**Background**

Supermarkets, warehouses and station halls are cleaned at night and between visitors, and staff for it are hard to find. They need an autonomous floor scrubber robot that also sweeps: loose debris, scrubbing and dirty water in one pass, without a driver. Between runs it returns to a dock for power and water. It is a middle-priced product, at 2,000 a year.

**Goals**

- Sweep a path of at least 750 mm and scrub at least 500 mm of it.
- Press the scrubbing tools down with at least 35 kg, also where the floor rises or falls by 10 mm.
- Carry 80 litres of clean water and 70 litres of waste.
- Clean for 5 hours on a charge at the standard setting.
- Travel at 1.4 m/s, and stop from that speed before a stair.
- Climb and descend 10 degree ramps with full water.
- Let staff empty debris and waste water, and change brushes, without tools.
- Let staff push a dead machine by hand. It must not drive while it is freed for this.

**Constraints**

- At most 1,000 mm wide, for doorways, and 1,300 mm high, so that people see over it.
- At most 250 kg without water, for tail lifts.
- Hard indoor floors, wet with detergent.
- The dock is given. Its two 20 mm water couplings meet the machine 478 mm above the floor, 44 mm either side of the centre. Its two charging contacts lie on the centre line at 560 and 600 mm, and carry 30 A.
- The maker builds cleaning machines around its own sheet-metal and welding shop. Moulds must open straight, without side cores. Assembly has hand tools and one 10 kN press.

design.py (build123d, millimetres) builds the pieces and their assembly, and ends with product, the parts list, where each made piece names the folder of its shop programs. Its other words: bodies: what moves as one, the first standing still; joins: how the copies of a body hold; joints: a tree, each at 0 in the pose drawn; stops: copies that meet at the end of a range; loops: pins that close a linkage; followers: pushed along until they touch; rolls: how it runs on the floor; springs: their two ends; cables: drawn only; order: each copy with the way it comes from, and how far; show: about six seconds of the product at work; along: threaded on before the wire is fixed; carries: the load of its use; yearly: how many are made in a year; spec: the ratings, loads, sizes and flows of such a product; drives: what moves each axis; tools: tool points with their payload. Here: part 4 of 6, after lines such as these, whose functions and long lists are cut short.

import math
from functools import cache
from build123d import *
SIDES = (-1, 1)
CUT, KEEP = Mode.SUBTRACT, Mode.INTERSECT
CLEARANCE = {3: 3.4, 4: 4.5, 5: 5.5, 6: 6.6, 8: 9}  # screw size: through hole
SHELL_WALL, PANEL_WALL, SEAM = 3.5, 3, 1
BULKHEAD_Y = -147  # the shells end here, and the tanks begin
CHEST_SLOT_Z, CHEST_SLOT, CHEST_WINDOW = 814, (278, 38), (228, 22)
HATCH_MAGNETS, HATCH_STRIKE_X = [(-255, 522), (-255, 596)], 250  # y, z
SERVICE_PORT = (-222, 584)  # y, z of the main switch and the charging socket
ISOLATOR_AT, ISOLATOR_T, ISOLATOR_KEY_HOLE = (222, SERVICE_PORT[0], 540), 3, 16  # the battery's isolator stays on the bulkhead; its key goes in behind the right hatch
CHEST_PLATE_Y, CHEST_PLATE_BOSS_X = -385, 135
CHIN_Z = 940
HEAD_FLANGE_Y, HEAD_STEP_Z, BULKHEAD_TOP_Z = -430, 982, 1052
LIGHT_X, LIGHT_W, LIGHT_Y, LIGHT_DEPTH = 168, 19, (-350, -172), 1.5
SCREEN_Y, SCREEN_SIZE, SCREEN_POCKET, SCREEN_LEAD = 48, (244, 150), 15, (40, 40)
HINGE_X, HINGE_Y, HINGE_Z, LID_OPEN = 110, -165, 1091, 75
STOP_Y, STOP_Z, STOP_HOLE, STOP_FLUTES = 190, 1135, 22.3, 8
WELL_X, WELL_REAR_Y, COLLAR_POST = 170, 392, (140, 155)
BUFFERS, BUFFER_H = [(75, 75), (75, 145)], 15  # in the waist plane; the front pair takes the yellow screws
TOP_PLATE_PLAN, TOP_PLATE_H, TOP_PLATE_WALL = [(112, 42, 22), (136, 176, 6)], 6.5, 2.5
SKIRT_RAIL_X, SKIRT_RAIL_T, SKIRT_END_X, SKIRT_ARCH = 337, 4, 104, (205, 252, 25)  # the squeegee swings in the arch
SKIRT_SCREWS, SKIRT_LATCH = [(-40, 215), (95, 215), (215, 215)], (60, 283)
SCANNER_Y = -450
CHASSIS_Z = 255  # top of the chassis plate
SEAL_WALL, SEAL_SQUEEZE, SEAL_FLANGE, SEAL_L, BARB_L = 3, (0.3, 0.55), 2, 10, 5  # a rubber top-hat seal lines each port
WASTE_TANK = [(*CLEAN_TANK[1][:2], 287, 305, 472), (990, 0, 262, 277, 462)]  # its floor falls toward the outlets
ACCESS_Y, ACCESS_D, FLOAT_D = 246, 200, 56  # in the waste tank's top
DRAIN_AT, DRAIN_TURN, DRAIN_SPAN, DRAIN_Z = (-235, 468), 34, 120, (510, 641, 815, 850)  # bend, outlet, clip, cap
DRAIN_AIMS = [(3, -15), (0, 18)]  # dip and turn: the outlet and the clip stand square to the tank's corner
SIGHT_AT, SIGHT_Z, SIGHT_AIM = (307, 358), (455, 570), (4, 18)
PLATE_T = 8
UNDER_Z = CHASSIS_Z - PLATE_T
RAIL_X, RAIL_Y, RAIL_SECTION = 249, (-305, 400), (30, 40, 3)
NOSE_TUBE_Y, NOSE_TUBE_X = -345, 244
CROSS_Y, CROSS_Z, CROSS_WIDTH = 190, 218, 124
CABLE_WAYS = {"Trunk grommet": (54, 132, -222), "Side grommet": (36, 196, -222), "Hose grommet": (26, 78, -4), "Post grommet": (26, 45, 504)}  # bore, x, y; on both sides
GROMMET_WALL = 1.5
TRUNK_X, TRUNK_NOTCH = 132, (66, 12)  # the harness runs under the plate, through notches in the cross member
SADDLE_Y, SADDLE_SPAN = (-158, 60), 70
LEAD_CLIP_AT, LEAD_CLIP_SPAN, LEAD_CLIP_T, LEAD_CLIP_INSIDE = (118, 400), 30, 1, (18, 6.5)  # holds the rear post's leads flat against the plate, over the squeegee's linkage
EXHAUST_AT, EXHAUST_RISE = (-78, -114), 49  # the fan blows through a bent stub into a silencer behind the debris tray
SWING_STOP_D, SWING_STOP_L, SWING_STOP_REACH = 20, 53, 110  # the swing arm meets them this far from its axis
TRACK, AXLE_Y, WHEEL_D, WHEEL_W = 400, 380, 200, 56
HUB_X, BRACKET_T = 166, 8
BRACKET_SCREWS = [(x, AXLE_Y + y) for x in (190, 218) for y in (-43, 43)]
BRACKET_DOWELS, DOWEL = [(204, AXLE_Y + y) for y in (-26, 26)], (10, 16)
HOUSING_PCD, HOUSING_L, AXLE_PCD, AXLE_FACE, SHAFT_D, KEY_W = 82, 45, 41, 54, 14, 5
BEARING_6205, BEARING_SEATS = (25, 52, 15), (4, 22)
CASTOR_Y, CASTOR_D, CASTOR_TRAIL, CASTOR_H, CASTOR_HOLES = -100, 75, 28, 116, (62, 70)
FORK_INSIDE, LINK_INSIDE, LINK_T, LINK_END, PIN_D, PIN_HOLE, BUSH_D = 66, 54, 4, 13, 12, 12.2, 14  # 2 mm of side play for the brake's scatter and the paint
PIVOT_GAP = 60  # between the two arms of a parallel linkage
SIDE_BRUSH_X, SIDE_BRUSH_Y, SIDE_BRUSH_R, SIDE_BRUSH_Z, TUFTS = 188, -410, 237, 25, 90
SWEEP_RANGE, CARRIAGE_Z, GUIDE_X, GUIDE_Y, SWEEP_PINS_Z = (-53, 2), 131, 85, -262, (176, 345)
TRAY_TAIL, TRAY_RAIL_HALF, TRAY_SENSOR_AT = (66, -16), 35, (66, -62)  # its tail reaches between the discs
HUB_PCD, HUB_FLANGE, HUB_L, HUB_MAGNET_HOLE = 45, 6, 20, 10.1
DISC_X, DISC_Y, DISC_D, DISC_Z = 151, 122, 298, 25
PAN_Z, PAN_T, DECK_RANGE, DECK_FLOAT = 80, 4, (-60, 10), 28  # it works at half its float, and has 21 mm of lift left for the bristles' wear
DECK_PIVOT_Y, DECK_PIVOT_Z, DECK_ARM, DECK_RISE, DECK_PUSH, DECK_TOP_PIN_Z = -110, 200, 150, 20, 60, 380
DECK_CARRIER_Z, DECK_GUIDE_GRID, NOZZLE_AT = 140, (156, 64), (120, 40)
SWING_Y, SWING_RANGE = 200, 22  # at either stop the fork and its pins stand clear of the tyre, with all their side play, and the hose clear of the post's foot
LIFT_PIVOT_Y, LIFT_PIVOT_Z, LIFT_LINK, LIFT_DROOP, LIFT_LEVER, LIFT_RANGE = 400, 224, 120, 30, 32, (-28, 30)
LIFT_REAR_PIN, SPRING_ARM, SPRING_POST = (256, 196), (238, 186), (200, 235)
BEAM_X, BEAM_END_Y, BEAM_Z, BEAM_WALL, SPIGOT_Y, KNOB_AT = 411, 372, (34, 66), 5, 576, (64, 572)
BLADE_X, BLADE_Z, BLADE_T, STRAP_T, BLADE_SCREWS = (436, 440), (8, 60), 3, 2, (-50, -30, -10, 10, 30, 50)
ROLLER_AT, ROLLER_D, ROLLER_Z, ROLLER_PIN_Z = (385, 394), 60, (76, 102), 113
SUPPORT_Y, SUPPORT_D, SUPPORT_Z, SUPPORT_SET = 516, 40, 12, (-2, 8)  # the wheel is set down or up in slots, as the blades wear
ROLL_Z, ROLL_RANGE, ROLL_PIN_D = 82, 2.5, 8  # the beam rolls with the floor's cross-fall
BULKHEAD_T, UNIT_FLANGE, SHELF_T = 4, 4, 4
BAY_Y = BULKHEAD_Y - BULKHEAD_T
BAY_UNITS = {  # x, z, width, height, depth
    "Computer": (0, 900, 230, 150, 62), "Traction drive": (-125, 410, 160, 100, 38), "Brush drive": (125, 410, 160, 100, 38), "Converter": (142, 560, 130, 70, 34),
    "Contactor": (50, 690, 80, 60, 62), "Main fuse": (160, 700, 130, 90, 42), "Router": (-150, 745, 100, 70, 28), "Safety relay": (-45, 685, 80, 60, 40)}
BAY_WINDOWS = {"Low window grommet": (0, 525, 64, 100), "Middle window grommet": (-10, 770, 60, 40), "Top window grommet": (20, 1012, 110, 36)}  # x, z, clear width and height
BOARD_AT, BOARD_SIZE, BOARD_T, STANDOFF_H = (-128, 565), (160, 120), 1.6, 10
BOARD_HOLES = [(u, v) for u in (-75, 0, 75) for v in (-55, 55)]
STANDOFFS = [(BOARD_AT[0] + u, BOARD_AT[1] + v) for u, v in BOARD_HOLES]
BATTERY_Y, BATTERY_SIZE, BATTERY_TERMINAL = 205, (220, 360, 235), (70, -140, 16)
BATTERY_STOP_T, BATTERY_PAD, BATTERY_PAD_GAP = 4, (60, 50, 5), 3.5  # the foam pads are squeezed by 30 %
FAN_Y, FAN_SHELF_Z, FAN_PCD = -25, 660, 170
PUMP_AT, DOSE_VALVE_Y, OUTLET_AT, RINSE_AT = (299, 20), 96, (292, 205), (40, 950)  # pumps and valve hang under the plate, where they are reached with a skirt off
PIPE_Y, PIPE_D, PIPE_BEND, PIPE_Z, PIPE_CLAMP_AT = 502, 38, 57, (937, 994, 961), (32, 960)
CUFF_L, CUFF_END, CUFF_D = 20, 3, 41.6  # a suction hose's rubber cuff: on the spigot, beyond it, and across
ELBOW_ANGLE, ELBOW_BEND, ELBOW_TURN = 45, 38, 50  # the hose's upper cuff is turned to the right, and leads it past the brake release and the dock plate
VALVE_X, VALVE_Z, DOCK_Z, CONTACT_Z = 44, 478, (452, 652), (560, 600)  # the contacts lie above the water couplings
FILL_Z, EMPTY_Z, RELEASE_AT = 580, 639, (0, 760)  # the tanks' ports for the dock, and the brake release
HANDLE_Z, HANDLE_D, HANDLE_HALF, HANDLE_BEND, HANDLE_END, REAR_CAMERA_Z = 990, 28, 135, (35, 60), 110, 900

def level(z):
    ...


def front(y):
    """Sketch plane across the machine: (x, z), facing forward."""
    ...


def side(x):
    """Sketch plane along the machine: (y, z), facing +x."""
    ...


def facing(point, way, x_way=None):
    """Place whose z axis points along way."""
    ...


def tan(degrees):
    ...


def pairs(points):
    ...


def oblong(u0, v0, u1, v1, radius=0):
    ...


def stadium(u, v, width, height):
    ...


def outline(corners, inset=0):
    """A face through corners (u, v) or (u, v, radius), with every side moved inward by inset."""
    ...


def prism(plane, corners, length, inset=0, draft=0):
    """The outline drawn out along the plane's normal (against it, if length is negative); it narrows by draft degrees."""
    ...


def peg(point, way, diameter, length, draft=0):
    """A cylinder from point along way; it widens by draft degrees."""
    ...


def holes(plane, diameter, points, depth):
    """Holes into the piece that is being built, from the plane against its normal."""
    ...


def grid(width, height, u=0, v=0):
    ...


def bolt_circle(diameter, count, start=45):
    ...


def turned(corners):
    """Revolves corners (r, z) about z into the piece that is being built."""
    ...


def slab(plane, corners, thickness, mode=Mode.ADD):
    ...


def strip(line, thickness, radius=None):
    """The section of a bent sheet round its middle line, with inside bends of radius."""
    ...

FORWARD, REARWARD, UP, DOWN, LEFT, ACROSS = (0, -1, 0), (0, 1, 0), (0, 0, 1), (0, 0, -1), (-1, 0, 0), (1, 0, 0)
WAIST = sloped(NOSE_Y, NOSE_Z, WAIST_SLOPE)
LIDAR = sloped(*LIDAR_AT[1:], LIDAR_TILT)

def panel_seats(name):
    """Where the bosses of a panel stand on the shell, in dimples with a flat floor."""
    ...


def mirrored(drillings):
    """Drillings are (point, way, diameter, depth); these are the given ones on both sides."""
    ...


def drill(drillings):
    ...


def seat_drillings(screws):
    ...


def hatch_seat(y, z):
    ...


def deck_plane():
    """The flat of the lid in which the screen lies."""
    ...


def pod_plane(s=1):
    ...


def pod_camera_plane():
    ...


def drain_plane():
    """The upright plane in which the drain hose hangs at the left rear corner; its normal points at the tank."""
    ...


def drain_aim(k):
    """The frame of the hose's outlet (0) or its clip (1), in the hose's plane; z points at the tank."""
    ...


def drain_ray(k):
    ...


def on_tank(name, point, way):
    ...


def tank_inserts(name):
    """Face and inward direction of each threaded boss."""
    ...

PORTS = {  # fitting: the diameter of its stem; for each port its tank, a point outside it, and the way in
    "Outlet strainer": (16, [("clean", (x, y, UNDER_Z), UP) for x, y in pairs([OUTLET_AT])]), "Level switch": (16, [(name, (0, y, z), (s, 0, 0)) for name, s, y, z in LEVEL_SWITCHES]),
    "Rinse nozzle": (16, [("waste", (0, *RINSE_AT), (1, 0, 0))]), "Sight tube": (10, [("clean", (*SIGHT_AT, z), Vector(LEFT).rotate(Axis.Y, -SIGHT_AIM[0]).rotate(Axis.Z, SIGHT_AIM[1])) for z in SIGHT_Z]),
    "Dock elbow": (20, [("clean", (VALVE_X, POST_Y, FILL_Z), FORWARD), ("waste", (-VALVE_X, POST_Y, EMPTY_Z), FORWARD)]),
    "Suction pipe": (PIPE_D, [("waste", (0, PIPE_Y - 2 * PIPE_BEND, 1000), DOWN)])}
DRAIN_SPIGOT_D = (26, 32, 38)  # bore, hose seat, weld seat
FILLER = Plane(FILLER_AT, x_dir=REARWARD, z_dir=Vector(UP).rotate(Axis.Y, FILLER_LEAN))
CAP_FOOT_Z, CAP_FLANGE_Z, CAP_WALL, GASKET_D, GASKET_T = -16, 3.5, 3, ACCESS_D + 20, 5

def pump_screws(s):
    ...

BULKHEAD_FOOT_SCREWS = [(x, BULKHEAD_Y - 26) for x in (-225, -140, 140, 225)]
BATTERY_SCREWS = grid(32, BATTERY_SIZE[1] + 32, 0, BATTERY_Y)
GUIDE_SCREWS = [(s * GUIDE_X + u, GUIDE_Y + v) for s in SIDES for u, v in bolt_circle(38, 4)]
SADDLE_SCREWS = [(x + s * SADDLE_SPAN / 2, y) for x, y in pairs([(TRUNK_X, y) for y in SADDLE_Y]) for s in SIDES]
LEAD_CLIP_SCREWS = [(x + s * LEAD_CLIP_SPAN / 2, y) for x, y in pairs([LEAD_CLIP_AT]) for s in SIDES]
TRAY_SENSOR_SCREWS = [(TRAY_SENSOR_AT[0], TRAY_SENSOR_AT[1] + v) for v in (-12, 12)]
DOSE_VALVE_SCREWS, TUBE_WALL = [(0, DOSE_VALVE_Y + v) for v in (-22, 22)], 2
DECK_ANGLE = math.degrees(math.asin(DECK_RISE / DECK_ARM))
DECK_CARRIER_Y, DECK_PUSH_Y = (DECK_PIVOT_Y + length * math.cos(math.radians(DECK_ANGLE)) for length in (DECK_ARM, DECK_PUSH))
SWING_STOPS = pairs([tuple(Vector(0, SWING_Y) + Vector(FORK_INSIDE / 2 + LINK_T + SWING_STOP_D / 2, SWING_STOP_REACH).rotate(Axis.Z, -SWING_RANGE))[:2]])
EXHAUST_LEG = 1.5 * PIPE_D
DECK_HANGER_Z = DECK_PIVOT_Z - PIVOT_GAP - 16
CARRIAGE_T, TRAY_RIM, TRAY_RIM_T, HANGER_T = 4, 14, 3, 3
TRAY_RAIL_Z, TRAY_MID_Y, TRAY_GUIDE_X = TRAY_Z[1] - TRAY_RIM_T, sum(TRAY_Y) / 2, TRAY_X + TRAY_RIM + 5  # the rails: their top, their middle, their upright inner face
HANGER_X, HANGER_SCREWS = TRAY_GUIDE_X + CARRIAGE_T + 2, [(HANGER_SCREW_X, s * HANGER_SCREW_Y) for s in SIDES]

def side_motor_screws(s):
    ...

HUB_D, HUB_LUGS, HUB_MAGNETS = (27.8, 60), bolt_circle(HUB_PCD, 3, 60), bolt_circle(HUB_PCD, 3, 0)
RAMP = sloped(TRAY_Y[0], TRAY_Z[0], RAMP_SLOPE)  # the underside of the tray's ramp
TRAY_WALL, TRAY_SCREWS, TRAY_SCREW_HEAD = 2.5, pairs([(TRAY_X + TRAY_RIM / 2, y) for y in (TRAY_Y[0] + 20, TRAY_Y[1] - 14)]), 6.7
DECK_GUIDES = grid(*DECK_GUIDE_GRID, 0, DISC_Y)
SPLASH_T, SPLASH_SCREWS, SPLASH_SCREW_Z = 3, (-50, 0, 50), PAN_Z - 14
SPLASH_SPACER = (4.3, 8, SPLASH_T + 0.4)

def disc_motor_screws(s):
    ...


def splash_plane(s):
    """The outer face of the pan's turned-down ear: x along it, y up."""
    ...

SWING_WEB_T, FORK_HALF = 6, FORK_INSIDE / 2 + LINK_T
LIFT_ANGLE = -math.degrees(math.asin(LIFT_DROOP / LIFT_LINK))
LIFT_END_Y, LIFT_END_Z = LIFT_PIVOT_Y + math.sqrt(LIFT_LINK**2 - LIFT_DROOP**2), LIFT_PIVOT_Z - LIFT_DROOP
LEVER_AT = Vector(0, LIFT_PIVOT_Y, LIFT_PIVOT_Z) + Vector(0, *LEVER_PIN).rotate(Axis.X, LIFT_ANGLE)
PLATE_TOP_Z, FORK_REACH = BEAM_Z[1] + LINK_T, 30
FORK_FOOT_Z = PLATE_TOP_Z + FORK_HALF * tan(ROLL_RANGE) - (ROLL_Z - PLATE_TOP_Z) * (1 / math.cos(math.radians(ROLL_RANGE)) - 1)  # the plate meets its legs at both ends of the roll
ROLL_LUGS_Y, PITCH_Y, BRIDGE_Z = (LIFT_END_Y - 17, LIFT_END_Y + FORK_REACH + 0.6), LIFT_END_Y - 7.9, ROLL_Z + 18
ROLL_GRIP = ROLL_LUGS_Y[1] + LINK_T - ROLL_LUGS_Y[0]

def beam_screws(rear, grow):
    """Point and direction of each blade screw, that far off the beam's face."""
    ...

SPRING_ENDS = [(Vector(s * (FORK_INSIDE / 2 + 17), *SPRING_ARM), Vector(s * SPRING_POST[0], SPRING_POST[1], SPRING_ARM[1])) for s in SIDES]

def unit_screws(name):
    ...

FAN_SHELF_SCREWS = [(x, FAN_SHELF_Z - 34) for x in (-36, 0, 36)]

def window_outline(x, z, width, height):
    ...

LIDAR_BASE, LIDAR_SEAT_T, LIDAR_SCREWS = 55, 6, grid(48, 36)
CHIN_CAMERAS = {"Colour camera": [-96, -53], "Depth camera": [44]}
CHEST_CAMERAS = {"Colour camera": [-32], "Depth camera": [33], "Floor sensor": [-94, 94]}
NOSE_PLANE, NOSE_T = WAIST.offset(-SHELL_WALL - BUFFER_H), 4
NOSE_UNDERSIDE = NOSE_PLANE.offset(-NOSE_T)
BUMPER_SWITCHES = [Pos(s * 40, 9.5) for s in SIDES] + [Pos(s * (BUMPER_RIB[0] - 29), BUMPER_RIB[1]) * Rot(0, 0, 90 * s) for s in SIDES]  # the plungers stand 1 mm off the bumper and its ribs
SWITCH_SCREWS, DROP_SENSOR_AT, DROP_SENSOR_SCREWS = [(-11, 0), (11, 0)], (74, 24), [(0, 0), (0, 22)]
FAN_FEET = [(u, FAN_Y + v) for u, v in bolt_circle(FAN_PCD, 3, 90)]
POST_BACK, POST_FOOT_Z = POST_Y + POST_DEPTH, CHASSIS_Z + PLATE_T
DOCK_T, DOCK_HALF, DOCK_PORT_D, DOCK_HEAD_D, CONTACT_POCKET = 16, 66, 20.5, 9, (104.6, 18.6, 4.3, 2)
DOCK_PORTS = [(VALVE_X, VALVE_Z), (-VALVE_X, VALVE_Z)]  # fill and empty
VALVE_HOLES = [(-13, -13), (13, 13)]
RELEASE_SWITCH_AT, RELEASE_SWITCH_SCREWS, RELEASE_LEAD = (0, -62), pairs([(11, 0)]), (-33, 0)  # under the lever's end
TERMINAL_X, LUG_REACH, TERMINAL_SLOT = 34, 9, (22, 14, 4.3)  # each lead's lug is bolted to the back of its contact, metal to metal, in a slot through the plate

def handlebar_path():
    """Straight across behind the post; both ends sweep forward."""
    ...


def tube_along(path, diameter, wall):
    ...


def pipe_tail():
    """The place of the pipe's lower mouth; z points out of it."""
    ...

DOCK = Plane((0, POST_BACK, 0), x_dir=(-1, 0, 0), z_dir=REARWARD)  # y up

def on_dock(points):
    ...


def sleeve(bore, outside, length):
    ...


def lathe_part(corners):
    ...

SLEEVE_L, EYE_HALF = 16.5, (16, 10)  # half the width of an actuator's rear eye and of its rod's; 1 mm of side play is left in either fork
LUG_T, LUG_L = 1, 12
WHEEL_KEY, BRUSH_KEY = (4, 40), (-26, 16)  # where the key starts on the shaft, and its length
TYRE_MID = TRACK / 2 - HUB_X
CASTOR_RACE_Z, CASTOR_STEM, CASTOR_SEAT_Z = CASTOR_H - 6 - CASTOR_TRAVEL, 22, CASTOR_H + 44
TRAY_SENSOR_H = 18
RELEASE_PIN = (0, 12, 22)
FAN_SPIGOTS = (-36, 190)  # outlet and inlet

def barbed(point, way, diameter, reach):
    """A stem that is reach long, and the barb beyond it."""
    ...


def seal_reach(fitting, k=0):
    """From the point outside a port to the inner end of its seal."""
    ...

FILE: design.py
def make_hose_cuff():
    """z = 0 is the spigot's end."""
    r = PIPE_D / 2
    return lathe_part([(r - 1, -CUFF_L), (CUFF_D / 2, -CUFF_L), (CUFF_D / 2, CUFF_END), (r - 3, CUFF_END), (r - 3, 0), (r - 1, 0)])


ELBOW_MOUTH = Pos(0, ELBOW_BEND, CUFF_END) * Rot(-ELBOW_ANGLE, 0, 0) * Pos(0, -ELBOW_BEND, CUFF_L)


def make_elbow_cuff():
    """z = 0 is the spigot's end; it bends toward +y."""
    knee = (0, 0, CUFF_END + ELBOW_BEND * tan(ELBOW_ANGLE / 2))
    path = FilletPolyline((0, 0, 0), knee, ELBOW_MOUTH.position, radius=ELBOW_BEND).wire()
    with BuildPart() as elbow:
        add(make_hose_cuff())
        tube_along(path, CUFF_D, (CUFF_D - PIPE_D) / 2 + 3)
    return elbow.part


def make_fan():
    (outlet, inlet), r = FAN_SPIGOTS, PIPE_D / 2
    with BuildPart() as fan:
        turned([(r - 3, outlet), (r, outlet), (r, 0), (62, 0), (62, 90), (72, 95), (72, 160, 15), (r, 165), (r, inlet), (r - 3, inlet)])
        for u, v in bolt_circle(FAN_PCD, 3, 90):
            slab(Plane((0, 0, 0), x_dir=(u, v, 0), z_dir=UP), oblong(55, -11, FAN_PCD / 2 + 11, 11, 6), 4)
        holes(level(4), CLEARANCE[6], bolt_circle(FAN_PCD, 3, 90), 4)
    return fan.part


PUMP_INLET, PUMP_OUTLET = (0, 52, 14), (0, 52, 32)


def make_pump():
    """Hangs head down. Its bowl unscrews to clean the screen, and the tap under it empties the clean tank."""
    with BuildPart() as pump:
        slab(Plane.XY, oblong(-30, -48, 30, 48, 5), 4)
        add([peg((0, -36, 24), REARWARD, 38, 40), peg((0, 20, 56), UP, 34, 32), peg((0, 20, 88), UP, 12, 10)])
        slab(level(4), oblong(-19, 2, 19, 38, 5), 52)
        add([peg(PUMP_INLET, FORWARD, 10, 16), peg(PUMP_OUTLET, FORWARD, 10, 16)])
        drill([(PUMP_INLET, FORWARD, 7, 35), (PUMP_OUTLET, FORWARD, 7, 35), ((0, 20, 10), UP, 7, 70)])
        holes(level(4), CLEARANCE[4], grid(48, 84), 4)
    return pump.part


VALVE_BARBS = [(1, 7, 22), (1, -7, 22), (-1, -7, 22)]  # side, y, z: the inlet, and an outlet for each disc


def make_dose_valve():
    """Hangs coil down."""
    with BuildPart() as valve:
        slab(Plane.XY, oblong(-18, -28, 18, 28, 4), 4)
        slab(level(4), oblong(-16, -15, 16, 15, 3), 26)
        add([peg((0, 0, 30), UP, 30, 30), *(peg((s * 16, y, z), (s, 0, 0), 8, 20) for s, y, z in VALVE_BARBS)])
        drill([((0, y, z), (s, 0, 0), 5, 36) for s, y, z in VALVE_BARBS])
        slab(level(7), oblong(-6, -10.5, 6, 10.5), 19, CUT)
        holes(level(4), CLEARANCE[4], [(x, y - DOSE_VALVE_Y) for x, y in DOSE_VALVE_SCREWS], 4)
    return valve.part


TAIL_L, TAIL_Z = 28, {"Outlet strainer": 20, "Rinse nozzle": 7, "Dock elbow": 32}


def make_tank_fitting(reach, tail_z=0, stem=16):
    """z = 0 lies on its seal, and it reaches into the tank; the hose's tail, if it has one, points to +y."""
    r, tail = stem / 2, 10 if stem == 16 else stem
    with BuildPart() as fitting:
        turned([(0, -reach), (r - 1, -reach), (r - 1, 0), (r + 3, 0), (r + 3, max(13, tail_z + tail / 2 + 2), 2), (0, max(13, tail_z + tail / 2 + 2))])
        add(barbed((0, 0, 0), DOWN, stem, SEAL_FLANGE + SEAL_L))
        if tail_z:
            add(peg((0, 0, tail_z), REARWARD, tail, TAIL_L))
            drill([((0, 0, tail_z + 3), DOWN, stem - 6, reach + tail_z + 3), ((0, 0, tail_z), REARWARD, 0.7 * tail, TAIL_L)])
    return fitting.part


DOCK_VALVE_T, DOCK_VALVE_TAIL = 30, (0, 34, -15)


def make_dock_valve():
    """z = 0 is screwed against the inside of the post's web; the coupling stands out of the dock plate, the tail points up, and the coil hangs down."""
    with BuildPart() as valve:
        slab(Plane.XY, oblong(-18, -18, 18, 18, 4), -DOCK_VALVE_T)
        add([peg((0, 0, 0), UP, 20, 3 + DOCK_T + 12), peg(DOCK_VALVE_TAIL, FORWARD, 20, 17), peg((0, -18, DOCK_VALVE_TAIL[2]), FORWARD, 28, 30)])
        drill([((0, 0, -22), UP, 14, 60), (DOCK_VALVE_TAIL, FORWARD, 14, 34), *(((u, v, 0), DOWN, 4, 10) for u, v in VALVE_HOLES)])
    return valve.part


DOCK_HOSE_D, DOCK_HOSE_GRIP = (26, 19.94), 15


def dock_hose_ends(k):
    """The mouths of a dock valve's tail and of the elbow's above it."""
    (x, z), (name, point, way) = DOCK_PORTS[k], PORTS["Dock elbow"][1][k]
    return Vector(x, POST_BACK - 3 + DOCK_VALVE_TAIL[2], z + DOCK_VALVE_TAIL[1]), on_tank(name, point, way) + Vector(0, SEAL_FLANGE + TAIL_Z["Dock elbow"], -TAIL_L)


def make_dock_hose(k):
    (low, high), grip = dock_hose_ends(k), Vector(0, 0, DOCK_HOSE_GRIP)
    with BuildPart() as hose:
        for diameter, mode in zip(DOCK_HOSE_D, (Mode.ADD, CUT)):
            add(Solid.make_loft([Wire.make_circle(diameter / 2, Plane(point)) for point in (low - grip, low, high, high + grip)], ruled=True), mode=mode)
    return hose.part


SILENCER = (60, 85, 22, 3)  # diameter, length; depth and wall of its slit socket


def make_silencer():
    """z = 0 is the stub's end."""
    (diameter, length, socket, wall), bore = SILENCER, PIPE_D / 2 - 0.04
    r, end = diameter / 2, length - socket
    with BuildPart() as silencer:
        turned([(bore + 0.6, -socket), (bore + wall, -socket), (bore + wall, -4), (r, 0), (r, end, 5), (0, end), (0, end - 2), (r - 2, end - 2, 3), (r - 2, 2), (bore - 2, 2), (bore - 2, 0), (bore, 0), (bore, 1 - socket)])
        for k in range(6):
            slab(front(0).rotated((0, 0, 30 * k)).offset(-40), stadium(0, end / 2, 11, end - 14), 80, CUT)
        slab(front(40), oblong(-0.75, -socket, 0.75, -9), 80, CUT)
    return silencer.part


def make_nozzle():
    """z = 0 lies on its seal."""
    return lathe_part([(2.5, -14.5), (4.7, -14.5), (5.6, -12.3), (5, -12.3), (5, 0), (8, 0), (8, 5), (4, 5), (4, 20), (2.5, 20)])


FLOAT_SPIGOT = (0, -48, 28)


def make_float_cage():
    """z = 0 lies on its seal."""
    r, (_, y, z) = FLOAT_D / 2, FLOAT_SPIGOT
    with BuildPart() as cage:
        turned([(0, -110), (r, -110), (r, -15), (r + 0.6, -12.5), (r, -12.5), (r, 0), (r + 7, 0), (r + 7, 4), (23, 4), (23, 51, 10), (0, 51)])
        add(peg((0, 0, z), FORWARD, PIPE_D, -y))
        drill([((0, 0, -107), UP, FLOAT_D - 6, 100), ((0, 0, -10), UP, 32, 52), ((0, 0, z), FORWARD, 30, -y)])
        for plane in (side(-40), front(40)):
            slab(plane, stadium(0, -58, 22, 84), 80, CUT)
    return cage.part


def make_air_filter():
    """A sock of open-cell foam, stretched over the cage's slots: it keeps foam and spray out of the fan."""
    return sleeve(FLOAT_D - 1, FLOAT_D + 15, 90)


def make_float_ball():
    with BuildPart() as ball:
        Sphere(22)
    return ball.part


def make_debris_basket():
    """A port seal in its neck grips the pipe, lightly enough for a hand to pull it off. It hangs above the highest water, and throws it at the rear wall, away from the float cage."""
    bore = PIPE_D / 2 + SEAL_WALL
    with BuildPart() as basket:
        turned([(0, -44), (50, -44, 6), (50, -4), (bore + 3, 0), (bore + 3, 15), (bore, 15), (bore, -2), (48, -6), (48, -42, 4), (0, -42)])
        for k in range(-5, 6):
            slab(front(0).rotated((0, 0, 15 * k)), stadium(0, -25, 6, 32), -60, CUT)
    return basket.part


def make_cable_grommet(name):
    """Lines a hole in the chassis plate, whose top is z = 0."""
    bore = CABLE_WAYS[name][0] / 2
    r = bore + GROMMET_WALL
    return lathe_part([(bore, -PLATE_T - 1), (r + 0.3, -PLATE_T - 1), (r + 0.7, -PLATE_T), (r, -PLATE_T), (r, 0), (r + 2, 0), (r + 2, 1.5), (bore, 1.5)])


def make_window_grommet(name):
    """Lines a window in the bulkhead, whose front is z = 0."""
    window = window_outline(0, 0, *BAY_WINDOWS[name][2:])
    with BuildPart() as grommet:
        for z, length, out in ((0, 1.5, 2), (0, -BULKHEAD_T, 0), (-BULKHEAD_T, -1, 0.6)):
            add(prism(level(z), window, length, -GROMMET_WALL - out))
        slab(level(2), window, -BULKHEAD_T - 4, CUT)
    return grommet.part


def make_pipe_clamp():
    x = PIPE_CLAMP_AT[0]
    with BuildPart() as clamp:
        add(peg((0, 0, -9), UP, PIPE_D + 3, 18))
        slab(level(-9), oblong(0, 9, x + 9, POST_BACK - 3 - PIPE_Y), 18)
        drill([((0, 0, -9), UP, PIPE_D, 18), ((x, 25, 0), FORWARD, 6, 20)])
        slab(level(-9), oblong(0.7 - PIPE_D / 2, -PIPE_D, PIPE_D / 2 - 0.7, 0), 18, CUT)  # it snaps on from behind
    return clamp.part


DRAIN_REACH, DRAIN_SEAT_L = round((on_tank("waste", *drain_ray(0)) - drain_ray(0)[0]).length, 1), 22


def make_drain_spigot():
    """z = 0 is the tank's face, and z points into it."""
    bore, seat, weld = (d / 2 for d in DRAIN_SPIGOT_D)
    return lathe_part([(bore, -DRAIN_SEAT_L), (seat - 0.6, -DRAIN_SEAT_L), (seat + 0.5, 4 - DRAIN_SEAT_L), (seat, 4 - DRAIN_SEAT_L), (seat, -4), (weld, -4), (weld, 10), (bore, 10)])


def make_hose_clamp(diameter):
    r = diameter / 2
    with BuildPart() as clamp:
        add(sleeve(2 * r, 2 * r + 1.6, 9))
        add(peg((-11, r + 4.5, 4.5), ACROSS, 8.6, 22))  # the worm
    return clamp.part


def make_drain_hose():
    """In its own plane: y up, z toward the tank. A ribbed hose from the outlet down, and up again to its cuff, which is pinched shut while the cap comes off."""
    (bend, outlet, _, top), half, cuff, way = DRAIN_Z, DRAIN_SPAN / 2, 755, Plane(drain_aim(0)).z_dir
    ribs = lambda end: [(r, z + step) for z in range(bend + 2, end - 7, 8) for r, step in ((18.5, 0), (20, 2), (20, 4), (18.5, 6))]
    rising = [(0, bend), (18.5, bend), *ribs(cuff), (18.5, cuff), (23, cuff + 5), (23, cuff + 35), (18, cuff + 45), (18, top - 20), (21, top - 18), (21, top, 4), (0, top)]
    falling = [(0, bend), (18.5, bend), *ribs(outlet - 30), (18.5, outlet - 30), (22, outlet - 28), (22, outlet + 22, 8), (0, outlet + 22)]
    with BuildPart() as hose:
        add([Solid.revolve(outline(corners), 360, Axis.Y).translate((x, 0, 0)) for x, corners in ((-half, rising), (half, falling))])
        add(Solid.revolve(Face(Wire.make_circle(18.5, Plane((half, bend, 0), z_dir=REARWARD))), 180, Axis((0, bend, 0), DOWN)))
        add(peg((half, outlet, 0), way, DRAIN_SPIGOT_D[2], DRAIN_REACH - 4))
        out = Vector(-1, 0, 0).rotate(Axis.Y, -DRAIN_TURN)
        strap = Plane((-half, 0, 0), x_dir=out, z_dir=out.cross(Vector(REARWARD))).offset(-5)
        slab(strap, strip([(21, cuff + 20), (30, cuff + 36), (28, top + 5), (18, top + 8), (10, top - 3)], 2.5, 3), 10)  # keeps the cap
        add(Solid.revolve(Face(Wire.make_circle(14, Plane((half, bend, 0), z_dir=REARWARD))), 180, Axis((0, bend, 0), DOWN)), mode=CUT)
        drill([((-half, bend, 0), REARWARD, 28, top - bend - 15), ((half, bend, 0), REARWARD, 28, outlet - bend + 15), ((half, outlet, 0), way, DRAIN_SPIGOT_D[0], 200)])
        add(peg(Vector(half, outlet, 0) + way * (DRAIN_REACH - DRAIN_SEAT_L), way, DRAIN_SPIGOT_D[1] - 0.8, DRAIN_SEAT_L), mode=CUT)
    return hose.part


CLIP_REACH = round((tank_inserts("waste")[-1][0] - drain_ray(1)[0]).length, 4)


def make_hose_clip():
    """z points along its M6 stud; it opens the way that the hose comes."""
    with BuildPart() as clip:
        add([peg((0, -7, 0), REARWARD, 42, 14), peg((0, 0, 0), UP, 10, CLIP_REACH), peg((0, 0, CLIP_REACH), UP, 6, 9)])
        add(peg((0, -7, 0), REARWARD, 36, 14), mode=CUT)
        slab(Plane.XY.rotated((0, DRAIN_AIMS[0][1] - DRAIN_AIMS[1][1], 0)), oblong(-16.5, -8, 16.5, 8), -25, CUT)
    return clip.part


def make_sight_tube():
    way = PORTS["Sight tube"][1][0][2]
    with BuildPart() as tube:
        add(peg((0, 0, SIGHT_Z[0]), UP, 9, SIGHT_Z[1] - SIGHT_Z[0]))
        for k, z in enumerate(SIGHT_Z):
            add([peg((0, 0, z - 8), UP, 12, 16), *barbed((0, 0, z), way, 10, seal_reach("Sight tube", k))])
        drill([((0, 0, SIGHT_Z[0] - 3), UP, 6.5, SIGHT_Z[1] - SIGHT_Z[0] + 6)] + [((0, 0, z), way, 5, 40) for z in SIGHT_Z])
    return tube.part


def make_grip():
    r, bore = HANDLE_D / 2, 0.97 * HANDLE_D / 2
    return lathe_part([(0, 0), (bore, 0), (bore, -100), (r + 2.5, -100), (r + 2.5, 3, 2.5), (0, 3)])


# ---------------------------------------------------------------- where each copy stands

HERE = [Location()]


def on(plane, points, flip=False):
    """Places on a plane, with z along its normal or, if flipped, against it."""
    return [facing(plane.from_local_coords(p), -plane.z_dir if flip else plane.z_dir, plane.x_dir) for p in points]


def each(frames, places):
    return [frame * place for frame in frames for place in places]


def at(*points):
    return [Pos(*p) for p in points]


def strut(rear, head):
    """Places of an actuator's case and rod between two pins (y, z)."""
    a, b = Vector(0, *rear), Vector(0, *head)
    return facing(a, b - a, (-1, 0, 0)), facing(b, b - a, (-1, 0, 0))


def pin_places(pins, half):
    return [facing((half + PIN_PLAY / 2, y, z), ACROSS, FORWARD) for y, z in pins]


def at_ports(fitting, lift=0, up=UP):
    """Over the tank's wall at each port of a fitting, with z out of the tank and y toward up."""
    return [facing(on_tank(name, point, way) - Vector(way) * lift, -Vector(way), Vector(way).cross(Vector(up)) if abs(Vector(way).Z) < 0.5 else ACROSS) for name, point, way in PORTS[fitting][1]]


WHEELS = [facing((s * HUB_X, AXLE_Y, WHEEL_D / 2), (s, 0, 0), (0, s, 0)) for s in SIDES]
SPINDLES = WHEELS + [facing((0, SWING_Y, CROSS_Z), DOWN, ACROSS)]
BRACKET_SEATS = on(level(UNDER_Z - BRACKET_T), [(s * x, y) for s in SIDES for x, y in BRACKET_SCREWS], True)

COLLAR_SEATS = on(level(WASTE_TANK[1][0] + SHELL_WALL), pairs([COLLAR_POST]))
CASTORS, HANGERS = at(*pairs([(TRACK / 2, CASTOR_Y, 0)])), [Pos(0, TRAY_MID_Y, 0) * Rot(0, 0, turn) for turn in (180, 0)]
SIDE_MOTORS = at(*pairs([(SIDE_BRUSH_X, SIDE_BRUSH_Y, CARRIAGE_Z + CARRIAGE_T)]))
DISC_MOTORS = [Pos(s * DISC_X, DISC_Y, PAN_Z + PAN_T) * Rot(0, 0, -90 * s) for s in SIDES]
BRUSH_SHAFTS = [SIDE_MOTORS[0], SIDE_MOTORS[1] * Rot(0, 0, 360 / TUFTS / 2), *DISC_MOTORS]  # the side brushes' tufts interleave
BRUSH_HUBS = each(BRUSH_SHAFTS, at((0, 0, -8)))
BRUSHES = each(BRUSH_HUBS, at((0, 0, -HUB_FLANGE)))
DECK_PIVOTS = [(y, z - gap) for y, z in ((DECK_PIVOT_Y, DECK_PIVOT_Z), (DECK_CARRIER_Y, DECK_PIVOT_Z + DECK_RISE)) for gap in (0, PIVOT_GAP)]
LIFT_PIVOTS = [(y, z - gap) for y, z in ((LIFT_PIVOT_Y, LIFT_PIVOT_Z), (LIFT_END_Y, LIFT_END_Z)) for gap in (0, PIVOT_GAP)]
REAR_PINS = [(GUIDE_Y, SWEEP_PINS_Z[1]), (DECK_PUSH_Y, DECK_TOP_PIN_Z), LIFT_REAR_PIN]  # sweep, deck, squeegee
ROD_PINS = [(GUIDE_Y, SWEEP_PINS_Z[0]), (DECK_PUSH_Y, DECK_PIVOT_Z + DECK_RISE * DECK_PUSH / DECK_ARM), (LEVER_AT.Y, LEVER_AT.Z)]
STRUTS = [strut(a, b) for a, b in zip(REAR_PINS, ROD_PINS)]
LINK_HALF, PIN_PLAY = LINK_INSIDE / 2 + LINK_T, 1  # the play takes a folded fork's 0.5 mm, and its coat
LONG_PINS, SHORT_PINS = pin_places(DECK_PIVOTS + LIFT_PIVOTS + REAR_PINS, FORK_HALF), pin_places(ROD_PINS, LINK_HALF)
SUPPORT_HALF, ROLL_PIN_L = 11, math.ceil(ROLL_GRIP)
SUPPORT_AXLE, ROLL_PIN = [facing((0, SUPPORT_Y, SUPPORT_Z + SUPPORT_D / 2), ACROSS, FORWARD)], [facing((0, ROLL_LUGS_Y[1] + LINK_T, ROLL_Z), REARWARD, ACROSS)]
SPLASH = [splash_plane(s) for s in SIDES]
PODS = [pod_plane(s).location for s in SIDES]
ROLLER_STUDS = at(*pairs([(*ROLLER_AT, BEAM_Z[1])]))
FAN_BUFFERS, NOSE_BUFFERS = on(level(FAN_SHELF_Z), FAN_FEET), on(NOSE_PLANE, pairs(BUFFERS))
SERVICE = [facing(p, -w) for p, w, _, _ in mirrored([(hatch_seat(*SERVICE_PORT)[0], -hatch_seat(*SERVICE_PORT)[1], 0, 0)])]
BAY = front(BAY_Y)
BOARD = on(front(BAY_Y - STANDOFF_H), [BOARD_AT])
HANDLE = handlebar_path()
DRAIN = drain_plane().location
FAN, TANK_CAP = Pos(0, FAN_Y, FAN_SHELF_Z + BUFFER_H), Pos(0, ACCESS_Y, WASTE_TANK[1][0])
FLOAT_CAGE, EXHAUST = TANK_CAP * Pos(0, 0, SEAL_FLANGE), Pos(*EXHAUST_AT, CHASSIS_Z + EXHAUST_RISE)
TANK_BOSSES = [facing(p, w) for name in ("clean", "waste") for p, w in tank_inserts(name)]
EXHAUST_END = EXHAUST * facing((0, EXHAUST_LEG + PIPE_BEND, -EXHAUST_LEG - PIPE_BEND), REARWARD)
TANK_SEATS = [facing(Vector(p) - Vector(w) * t, -Vector(w)) for first, t in ((0, BULKHEAD_T), (2, 3)) for name in ("clean", "waste") for p, w in tank_inserts(name)[first:first + 2]]
DRAIN_SPIGOT, RELEASE = facing(drain_ray(0)[0] + drain_ray(0)[1] * DRAIN_REACH, drain_ray(0)[1], drain_ray(0)[1].cross(Vector(DOWN))), on(DOCK, on_dock([RELEASE_AT]))
NOZZLE_SEATS, BASKET = on(level(PAN_Z + PAN_T), pairs([NOZZLE_AT])), Pos(0, PIPE_Y - 2 * PIPE_BEND, PIPE_Z[2])
ISOLATOR, RELEASE_SWITCH_SEAT = [facing(ISOLATOR_AT, ACROSS, UP)], each(RELEASE, on(Plane.XY, [RELEASE_SWITCH_AT]))
CONTACTS = [place * Rot(0, 0, turn) for place, turn in zip(on(DOCK.offset(DOCK_T - 2), [(0, z) for z in CONTACT_Z]), (0, 180))]
TERMINALS = each(CONTACTS, [Pos(TERMINAL_X, 0, 0) * Rot(180, 0, 0)])
SPIGOTS = [  # squeegee, pipe, float cage, fan inlet, fan outlet, exhaust
    Pos(0, SPIGOT_Y, BEAM_Z[1] + 35), pipe_tail(), FLOAT_CAGE * facing(FLOAT_SPIGOT, FORWARD), FAN * Pos(0, 0, FAN_SPIGOTS[1]), FAN * facing((0, 0, FAN_SPIGOTS[0]), DOWN),
    EXHAUST]

PLACES = {
    **{name: HERE for name in (
        "Chassis plate", "Bulkhead", "Upright right", "Upright left", "Isolator plate", "Fill hose", "Empty hose", "Sweep carriage", "Tray", "Tray lid", "Deck pan", "Deck carrier", "Swing web", "Squeegee plate", "Squeegee beam",
        "Front blade", "Rear blade", "Front strap", "Rear strap", "Head bracket", "Chest plate", "Scanner plate", "Nose bracket", "Fan shelf", "Rear post", "Post foot", "Post cap",
        "Handlebar", "Suction pipe", "Clean tank", "Lower shell", "Upper shell", "Main panel", "Chest panel", "Brow panel", "Recess liner", "Hatch right", "Hatch left",
        "Visor", "Chin", "Lid", "Collar", "Bumper", "Skirt right", "Skirt left")},
    # chassis
    "Side rail": at(*pairs([(RAIL_X, 0, UNDER_Z - RAIL_SECTION[1] / 2)])), "Nose tube": at((0, NOSE_TUBE_Y + 20, UNDER_Z - 20)), "Cross member": at((0, CROSS_Y, CROSS_Z)),
    "Castor post": each(CASTORS, at((0, 0, CASTOR_H + PLATE_T))), "Castor foot": [CASTORS[0] * Pos(0, 0, CASTOR_H + PLATE_T) * Rot(0, 180, 0), CASTORS[1] * Pos(0, 0, CASTOR_H)],
    "Deck hanger": at((0, DECK_PIVOT_Y, DECK_HANGER_Z)), "Deck stand": at((0, DECK_PUSH_Y, CHASSIS_Z)), "Sweep stand": at((0, GUIDE_Y, CHASSIS_Z)),
    "Skirt rail": at((-SKIRT_RAIL_X, 0, 0), (SKIRT_RAIL_X - SKIRT_RAIL_T, 0, 0)), **{name: at(*pairs([(x, y, CHASSIS_Z)])) for name, (_, x, y) in CABLE_WAYS.items()},
    "Exhaust stub": [EXHAUST], "Silencer": [EXHAUST_END], "Silencer clamp": [EXHAUST_END * Pos(0, 0, -19)],
    "Weld nut": at(*((u, SWING_Y + v, CROSS_Z + 5) for u, v in bolt_circle(HOUSING_PCD, 4))),
    "Cable saddle": at(*pairs([(TRUNK_X, y, UNDER_Z) for y in SADDLE_Y])), "Lead clip": at(*pairs([(*LEAD_CLIP_AT, UNDER_Z)])), "Swing stop": on(level(UNDER_Z), SWING_STOPS, True),
    "Battery stop": at(*pairs([((BATTERY_SIZE[0] + BATTERY_STOP_T) / 2 + 1, BATTERY_Y, CHASSIS_Z)])), "Bracket dowel": on(level(CHASSIS_Z - DOWEL[1]), pairs(BRACKET_DOWELS)),
    # wheels
    **{name: WHEELS for name in ("Wheel bracket", "Wheel gearbox", "Wheel motor", "Wheel brake", "Wheel encoder", "Wheel shaft", "Wheel rim", "Tyre")},
    "Hub cap": each(WHEELS, at((0, 0, TYRE_MID + WHEEL_W / 2))), "Wheel key": each(WHEELS, at((0, 0, WHEEL_KEY[0]))), "Bearing housing": SPINDLES, "Axle": SPINDLES,
    **{name: each(SPINDLES, at(*((0, 0, z) for z in BEARING_SEATS))) for name in ("Bearing inner ring", "Bearing outer ring")},
    "Shaft seal": each(SPINDLES, at((0, 0, HOUSING_L - 7))), "Circlip": each(SPINDLES, at((0, 0, BEARING_SEATS[0] - 1.2))),
    "Lock washer": BRACKET_SEATS, "Castor plate": CASTORS, "Castor plunger": CASTORS, "Castor spring": each(CASTORS, at((0, 0, CASTOR_SEAT_Z))), "Castor fork": CASTORS, "Castor wheel": each(CASTORS, [facing((0, CASTOR_TRAIL, CASTOR_D / 2), ACROSS)]),
    # linkages
    "Deck arm": [Pos(0, *DECK_PIVOTS[k]) * Rot(DECK_ANGLE, 180 * k, 0) for k in (0, 1)],
    "Upper link": [Pos(0, *LIFT_PIVOTS[0]) * Rot(LIFT_ANGLE, 0, 0)], "Lower link": [Pos(0, *LIFT_PIVOTS[1]) * Rot(LIFT_ANGLE, 0, 0)],
    "Long pin": LONG_PINS, "Short pin": SHORT_PINS,
    "Pin clip": each(LONG_PINS, at((0, 0, -2 * FORK_HALF - PIN_PLAY - 1.1))) + each(SHORT_PINS, at((0, 0, -2 * LINK_HALF - PIN_PLAY - 1.1))),
    "Link bush": [facing((s * LINK_HALF, y, z), (s, 0, 0)) for y, z in DECK_PIVOTS + LIFT_PIVOTS for s in SIDES],
    "Pin sleeve": [facing((s * half, y, z), (s, 0, 0)) for pins, half in zip((REAR_PINS, ROD_PINS), EYE_HALF) for y, z in pins for s in SIDES],
    "Lift actuator": [s[0] for s in STRUTS[:2]], "Lift actuator rod": [s[1] for s in STRUTS[:2]], "Squeegee actuator": [STRUTS[2][0]], "Squeegee actuator rod": [STRUTS[2][1]],
    # sweeping unit and deck
    "Sweep lug": at((0, GUIDE_Y, CARRIAGE_Z + CARRIAGE_T)), "Guide rod": at(*pairs([(GUIDE_X, GUIDE_Y, CARRIAGE_Z + CARRIAGE_T)])), "Linear bush": at(*pairs([(GUIDE_X, GUIDE_Y, CHASSIS_Z)])),
    "Side brush motor": SIDE_MOTORS, "Side brush shaft": BRUSH_SHAFTS[:2], "Disc motor": DISC_MOTORS, "Disc shaft": BRUSH_SHAFTS[2:],
    "Brush key": each(BRUSH_SHAFTS, at((0, 0, BRUSH_KEY[0]))), "Brush hub": BRUSH_HUBS, "Hub washer": each(BRUSH_HUBS, at((0, 0, -HUB_L - 1.6))),
    "Side brush": BRUSHES[:2], "Side brush ring": BRUSHES[:2], "Disc brush": BRUSHES[2:], "Disc brush ring": BRUSHES[2:], "Hub magnet": each(BRUSHES, on(Plane.XY, HUB_MAGNETS)),
    "Tray lip": [RAMP.offset(TRAY_WALL).location], "Tray hanger": HANGERS, "Tray sensor": at((*TRAY_SENSOR_AT, UNDER_Z)),
    "Rod sleeve": at(*pairs([(GUIDE_X, GUIDE_Y, CARRIAGE_Z + CARRIAGE_T)])),
    "Skirt spacer": [place for p in SPLASH for place in on(p, [(u, SPLASH_SCREW_Z) for u in SPLASH_SCREWS])],
    "Splash skirt": [p.offset(0.2).location for p in SPLASH], "Splash strap": [p.offset(SPLASH_SPACER[2]).location for p in SPLASH], "Deck fork": [Pos(0, DECK_CARRIER_Y, DECK_CARRIER_Z + LINK_T) * Rot(0, 0, 180)],
    "Deck spring": on(level(PAN_Z + PAN_T), DECK_GUIDES), "Stop sleeve": on(level(PAN_Z + PAN_T), DECK_GUIDES), "Deck guide": on(level(DECK_CARRIER_Z + LINK_T), DECK_GUIDES),
    "Guide nut": on(level(PAN_Z), DECK_GUIDES, True), "Nozzle seal": NOZZLE_SEATS, "Nozzle": each(NOZZLE_SEATS, at((0, 0, SEAL_FLANGE))),
    # squeegee
    "Swing cheek": at((-FORK_HALF, 0, 0), (FORK_HALF - LINK_T, 0, 0)),
    "Squeegee fork": [Pos(0, LIFT_END_Y, FORK_FOOT_Z) * Rot(0, 0, 180)], "Fork bridge": at((0, PITCH_Y, BRIDGE_Z)), "Pitch bolt": at((0, PITCH_Y, ROLL_Z)), "Pitch nut": at((0, PITCH_Y, BRIDGE_Z - 4), (0, PITCH_Y, BRIDGE_Z + LINK_T)),
    "Roll lug": at(*((0, y, PLATE_TOP_Z) for y in ROLL_LUGS_Y)), "Roll pin": ROLL_PIN, "Roll clip": each(ROLL_PIN, at((0, 0, -ROLL_PIN_L - 0.7))),
    "Support lug": at(*((x, SUPPORT_Y, SUPPORT_Z + SUPPORT_D / 2) for x in (-SUPPORT_HALF - LINK_T, SUPPORT_HALF))),
    "Support wheel": SUPPORT_AXLE, "Support sleeve": each(SUPPORT_AXLE, at((0, 0, -SUPPORT_HALF))), "Support nut": each(SUPPORT_AXLE, at((0, 0, -SUPPORT_HALF - LINK_T - 4))),
    "Blade thumb screw": [facing(point, way) for point, way in beam_screws(1, BLADE_T + STRAP_T)],
    "Star knob": on(level(BEAM_Z[1] + LINK_T), pairs([KNOB_AT])), "Roller stud": ROLLER_STUDS, "Guide roller": at(*pairs([(*ROLLER_AT, sum(ROLLER_Z) / 2)])),
    "Roller clip": at(*pairs([(*ROLLER_AT, ROLLER_Z[1] + 0.2)])),
    "Swing spring": [facing(a + (b - a).normalized() * 6, b - a) for a, b in SPRING_ENDS],
    "Arm anchor": [facing((s * FORK_HALF, *SPRING_ARM), (s, 0, 0), UP) for s in SIDES], "Chassis anchor": [facing((x, y, CROSS_Z), DOWN, ACROSS) for x, y in pairs([SPRING_POST])],
    # electrics
    **{name: on(BAY, [unit[:2]]) for name, unit in BAY_UNITS.items()},
    "Control board": BOARD, "Standoff": on(BAY, STANDOFFS), "Battery": at((0, BATTERY_Y, CHASSIS_Z)), "Battery strap": at((0, BATTERY_Y, CHASSIS_Z)),
    "Battery pad": at(*((0, BATTERY_Y + s * (BATTERY_SIZE[1] / 2 - BATTERY_PAD[1] / 2 - 8), CHASSIS_Z + BATTERY_SIZE[2] + BATTERY_PAD_GAP - BATTERY_PAD[2]) for s in SIDES)),
    "Terminal fuse": at((BATTERY_TERMINAL[0], BATTERY_Y + BATTERY_TERMINAL[1], CHASSIS_Z + BATTERY_SIZE[2] + BATTERY_TERMINAL[2])), **{name: on(BAY, [window[:2]]) for name, window in BAY_WINDOWS.items()},
    "Lidar": [LIDAR.offset(-LIDAR_BASE).location], "Lidar seat": [LIDAR.offset(-LIDAR_BASE - LIDAR_SEAT_T).location], "Scanner": at((0, SCANNER_Y, CHASSIS_Z)),
    "Colour camera": on(front(HEAD_FLANGE_Y), [(x, CHIN_Z) for x in CHIN_CAMERAS["Colour camera"]]) + on(front(CHEST_PLATE_Y), [(CHEST_CAMERAS["Colour camera"][0], CHEST_SLOT_Z)])
    + on(DOCK, on_dock([(VALVE_X, REAR_CAMERA_Z)])),
    "Depth camera": on(front(HEAD_FLANGE_Y), [(CHIN_CAMERAS["Depth camera"][0], CHIN_Z)]) + on(front(CHEST_PLATE_Y), [(CHEST_CAMERAS["Depth camera"][0], CHEST_SLOT_Z)]),
    "Camera pod": PODS, "Pod camera": each(PODS, [pod_camera_plane().location]), "Light bar": at(*pairs([(LIGHT_X, 0, 0)])), "LED strip": at(*pairs([(LIGHT_X, 0, 0)])),
    "Screen": [deck_plane().offset(-SCREEN_POCKET).location], "Stop button": at((0, STOP_Y, STOP_Z)), "Stop contacts": at((0, STOP_Y, STOP_Z)),
    "Charging socket": SERVICE[:1], "Main switch": SERVICE[1:], "Isolator": ISOLATOR, "Isolator key": ISOLATOR,
    "Panel nut": each(SERVICE, at((0, 0, -SHELL_WALL - 5))) + at((0, STOP_Y, STOP_Z - PANEL_WALL - 5)) + each(ISOLATOR, at((0, 0, ISOLATOR_T))),
    "Bumper switch": each([NOSE_UNDERSIDE.location], BUMPER_SWITCHES), "Drop sensor": on(NOSE_UNDERSIDE, pairs([DROP_SENSOR_AT])),
    "Floor sensor": on(front(CHEST_PLATE_Y), [(x, CHEST_SLOT_Z) for x in CHEST_CAMERAS["Floor sensor"]]), "Release base": RELEASE, "Release lever": RELEASE,
    "Release switch": RELEASE_SWITCH_SEAT, "Release magnet": each(RELEASE_SWITCH_SEAT, at((0, 0, RELEASE_PIN[2] - 3))), "Lead grommet": each(RELEASE_SWITCH_SEAT, on(Plane.XY, [RELEASE_LEAD])),
    "Dock plate": [DOCK.location], "Dock contact": CONTACTS, "Cable lug": TERMINALS, "Terminal washer": each(TERMINALS, at((0, 0, LUG_T))), "Terminal nut": each(TERMINALS, at((0, 0, LUG_T + 0.6))),
    # covers
    "Collar washer": COLLAR_SEATS, "Top plate": [WAIST.location], "Buffer": NOSE_BUFFERS + FAN_BUFFERS, "Bumper screw": on(WAIST.offset(TOP_PLATE_H), pairs(BUFFERS[:1])),
    "Skirt latch": [facing((s * (SKIRT_RAIL_X + SHELL_WALL), *SKIRT_LATCH), (s, 0, 0)) for s in SIDES],
    "Hatch magnet": [facing((s * HATCH_STRIKE_X, y, z), (s, 0, 0)) for s in SIDES for y, z in HATCH_MAGNETS],
    "Hatch strike": [facing((s * HATCH_STRIKE_X, y, z), (-s, 0, 0)) for s in SIDES for y, z in HATCH_MAGNETS],
    "Hinge foot": at(*pairs([(HINGE_X, 0, 0)])), "Hinge arm": at(*pairs([(HINGE_X, 0, 0)])), "Grip": [facing(HANDLE[a], HANDLE[a] - HANDLE[b]) for a, b in ((0, 1), (3, 2))],
    # water and air
    "Waste tank": [Rot(WASTE_TANK[0][1], 0, 0)], "Tank insert": TANK_BOSSES, "Tank boss": TANK_BOSSES, "Tank washer": TANK_SEATS,
    "Filler neck": [FILLER.location], "Filler cap": [FILLER.location], **{f"{fitting} seal": at_ports(fitting) for fitting in PORTS},
    "Outlet strainer": at_ports("Outlet strainer", SEAL_FLANGE), "Level switch": at_ports("Level switch", SEAL_FLANGE), "Hose cuff": [SPIGOTS[0], *SPIGOTS[2:]], "Elbow cuff": [SPIGOTS[1] * Rot(0, 0, -ELBOW_TURN)],
    "Rinse nozzle": at_ports("Rinse nozzle", SEAL_FLANGE, DOWN), "Dock elbow": at_ports("Dock elbow", SEAL_FLANGE, DOWN), "Sight tube": at((*SIGHT_AT, 0)),
    "Dock valve": [facing((x, POST_BACK - 3, z), REARWARD, LEFT) for x, z in DOCK_PORTS], "Cuff clamp": [SPIGOTS[0] * Pos(0, 0, -15), SPIGOTS[1] * Pos(0, 0, -13) * Rot(0, 0, 180)],
    "Dock hose clamp": [Pos(point) * Pos(0, 0, z) * Rot(0, 0, turn) for k, turn in enumerate((90, -90)) for point, z in zip(dock_hose_ends(k), (-12, 3))],  # their worms face the service window
    "Tank cap": [TANK_CAP], "Cap gasket": [TANK_CAP * Pos(0, 0, CAP_FLANGE_Z - GASKET_T)], "Float cage": [FLOAT_CAGE], "Float cage seal": [TANK_CAP],
    "Float ball": [FLOAT_CAGE * Pos(0, 0, -85)], "Air filter": [FLOAT_CAGE * Pos(0, 0, -105)], "Debris basket": [BASKET], "Basket seal": [BASKET * Pos(0, 0, 15)],
    "Pipe clamp": at((0, PIPE_Y, PIPE_CLAMP_AT[1])), "Drain hose": [DRAIN], "Hose clip": [DRAIN * drain_aim(1)], "Drain spigot": [DRAIN_SPIGOT], "Drain clamp": [DRAIN_SPIGOT * Pos(0, 0, -14)],
    "Fan": [FAN], "Pump": [facing((x, y, UNDER_Z), DOWN, LEFT) for x, y in pairs([PUMP_AT])], "Dose valve": [facing((0, DOSE_VALVE_Y, UNDER_Z), DOWN, LEFT)],
}


def facing_all(spots):
    return [facing(point, way) for point, way in spots]


def panel_screws(name):
    return [facing((x, y + SHELL_WALL, z), REARWARD) for x, y, z in panel_seats(name)]


def shell_screws(screws):
    return [facing(point, -way) for point, way, _, _ in seat_drillings(screws)]


SCREWS = {  # name: standard, diameter, length, places. All machine screws are set with medium thread locker
    "Bracket screw": ("ISO4762", 6, 16, each(BRACKET_SEATS, at((0, 0, 0.7)))),
    "Gearbox screw": ("ISO4762", 8, 25, each(WHEELS, on(level(8), bolt_circle(HOUSING_PCD, 4)))),
    "Wheel screw": ("ISO4762", 8, 16, each(WHEELS, on(level(AXLE_FACE + 8), bolt_circle(AXLE_PCD, 4)))),
    "Castor screw": ("ISO4762", 8, 14, each(CASTORS, on(level(CASTOR_H - 5), grid(*CASTOR_HOLES), True))),
    "Spindle screw": ("ISO4762", 8, 20, each(SPINDLES[2:], on(level(8), bolt_circle(HOUSING_PCD, 4)))),
    "Swing arm screw": ("ISO7380", 8, 14, each(SPINDLES[2:], on(level(AXLE_FACE + SWING_WEB_T), bolt_circle(AXLE_PCD, 4)))),
    "Bush screw": ("ISO4762", 4, 12, on(level(CHASSIS_Z + 6), GUIDE_SCREWS)),
    "Rod screw": ("ISO4762", 8, 16, on(level(CARRIAGE_Z), pairs([(GUIDE_X, GUIDE_Y)]), True)),
    "Side motor screw": ("ISO7380", 5, 12, on(level(CARRIAGE_Z), side_motor_screws(-1) + side_motor_screws(1), True)),
    "Disc motor screw": ("ISO7380", 6, 12, on(level(PAN_Z), disc_motor_screws(-1) + disc_motor_screws(1), True)),
    "Hub screw": ("ISO7380", 6, 12, each(BRUSH_HUBS, on(level(-HUB_L - 1.6), [(0, 0)], True))),
    "Lug screw": ("ISO4762", 6, 6, each(BRUSHES, on(Plane.XY, HUB_LUGS, True))),
    "Saddle screw": ("ISO7380", 4, 8, on(level(UNDER_Z - 2), SADDLE_SCREWS, True) + on(level(UNDER_Z - LEAD_CLIP_T), LEAD_CLIP_SCREWS, True)),
    "Splash screw": ("ISO7380", 4, 10, [place for p in SPLASH for place in on(p.offset(SPLASH_SPACER[2] + STRAP_T), [(u, SPLASH_SCREW_Z) for u in SPLASH_SCREWS])]),
    "Blade screw": ("ISO7380", 4, 10, facing_all(beam_screws(0, BLADE_T + STRAP_T))),
    "Support screw": ("ISO4762", 8, 35, each(SUPPORT_AXLE, at((0, 0, SUPPORT_HALF + LINK_T)))),
    "Swing stop screw": ("ISO4762", 8, 60, on(level(UNDER_Z - SWING_STOP_L), SWING_STOPS, True)),

    "Tray screw": ("ISO10642", 3, 6, on(level(TRAY_RAIL_Z), TRAY_SCREWS, True)),
    "Hanger screw": ("ISO7380", 6, 10, each(HANGERS, on(level(CASTOR_H - HANGER_T), HANGER_SCREWS, True))),
    "Tray sensor screw": ("ISO4762", 4, 25, on(level(UNDER_Z - TRAY_SENSOR_H), TRAY_SENSOR_SCREWS, True)),
    "Bulkhead screw": ("ISO4762", 6, 12, on(level(CHASSIS_Z + BULKHEAD_T), BULKHEAD_FOOT_SCREWS)),
    "Unit screw": ("ISO4762", 4, 8, on(front(BAY_Y - UNIT_FLANGE), [p for name in BAY_UNITS for p in unit_screws(name)])),
    "Board screw": ("ISO4762", 3, 6, each(BOARD, on(level(BOARD_T), BOARD_HOLES))),
    "Battery screw": ("ISO4762", 6, 10, on(level(CHASSIS_Z + 2), BATTERY_SCREWS)),
    "Pump screw": ("ISO4762", 4, 10, on(level(UNDER_Z - 4), pump_screws(-1) + pump_screws(1), True)),
    "Valve screw": ("ISO4762", 4, 10, on(level(UNDER_Z - 4), DOSE_VALVE_SCREWS, True)),
    "Shelf screw": ("ISO4762", 4, 8, on(front(BULKHEAD_Y + SHELF_T), FAN_SHELF_SCREWS, True)),
    "Fan screw": ("ISO7380", 6, 10, on(level(FAN_SHELF_Z + BUFFER_H + 4), FAN_FEET)),
    "Fan buffer screw": ("ISO7380", 6, 10, on(level(FAN_SHELF_Z - SHELF_T), FAN_FEET, True)),
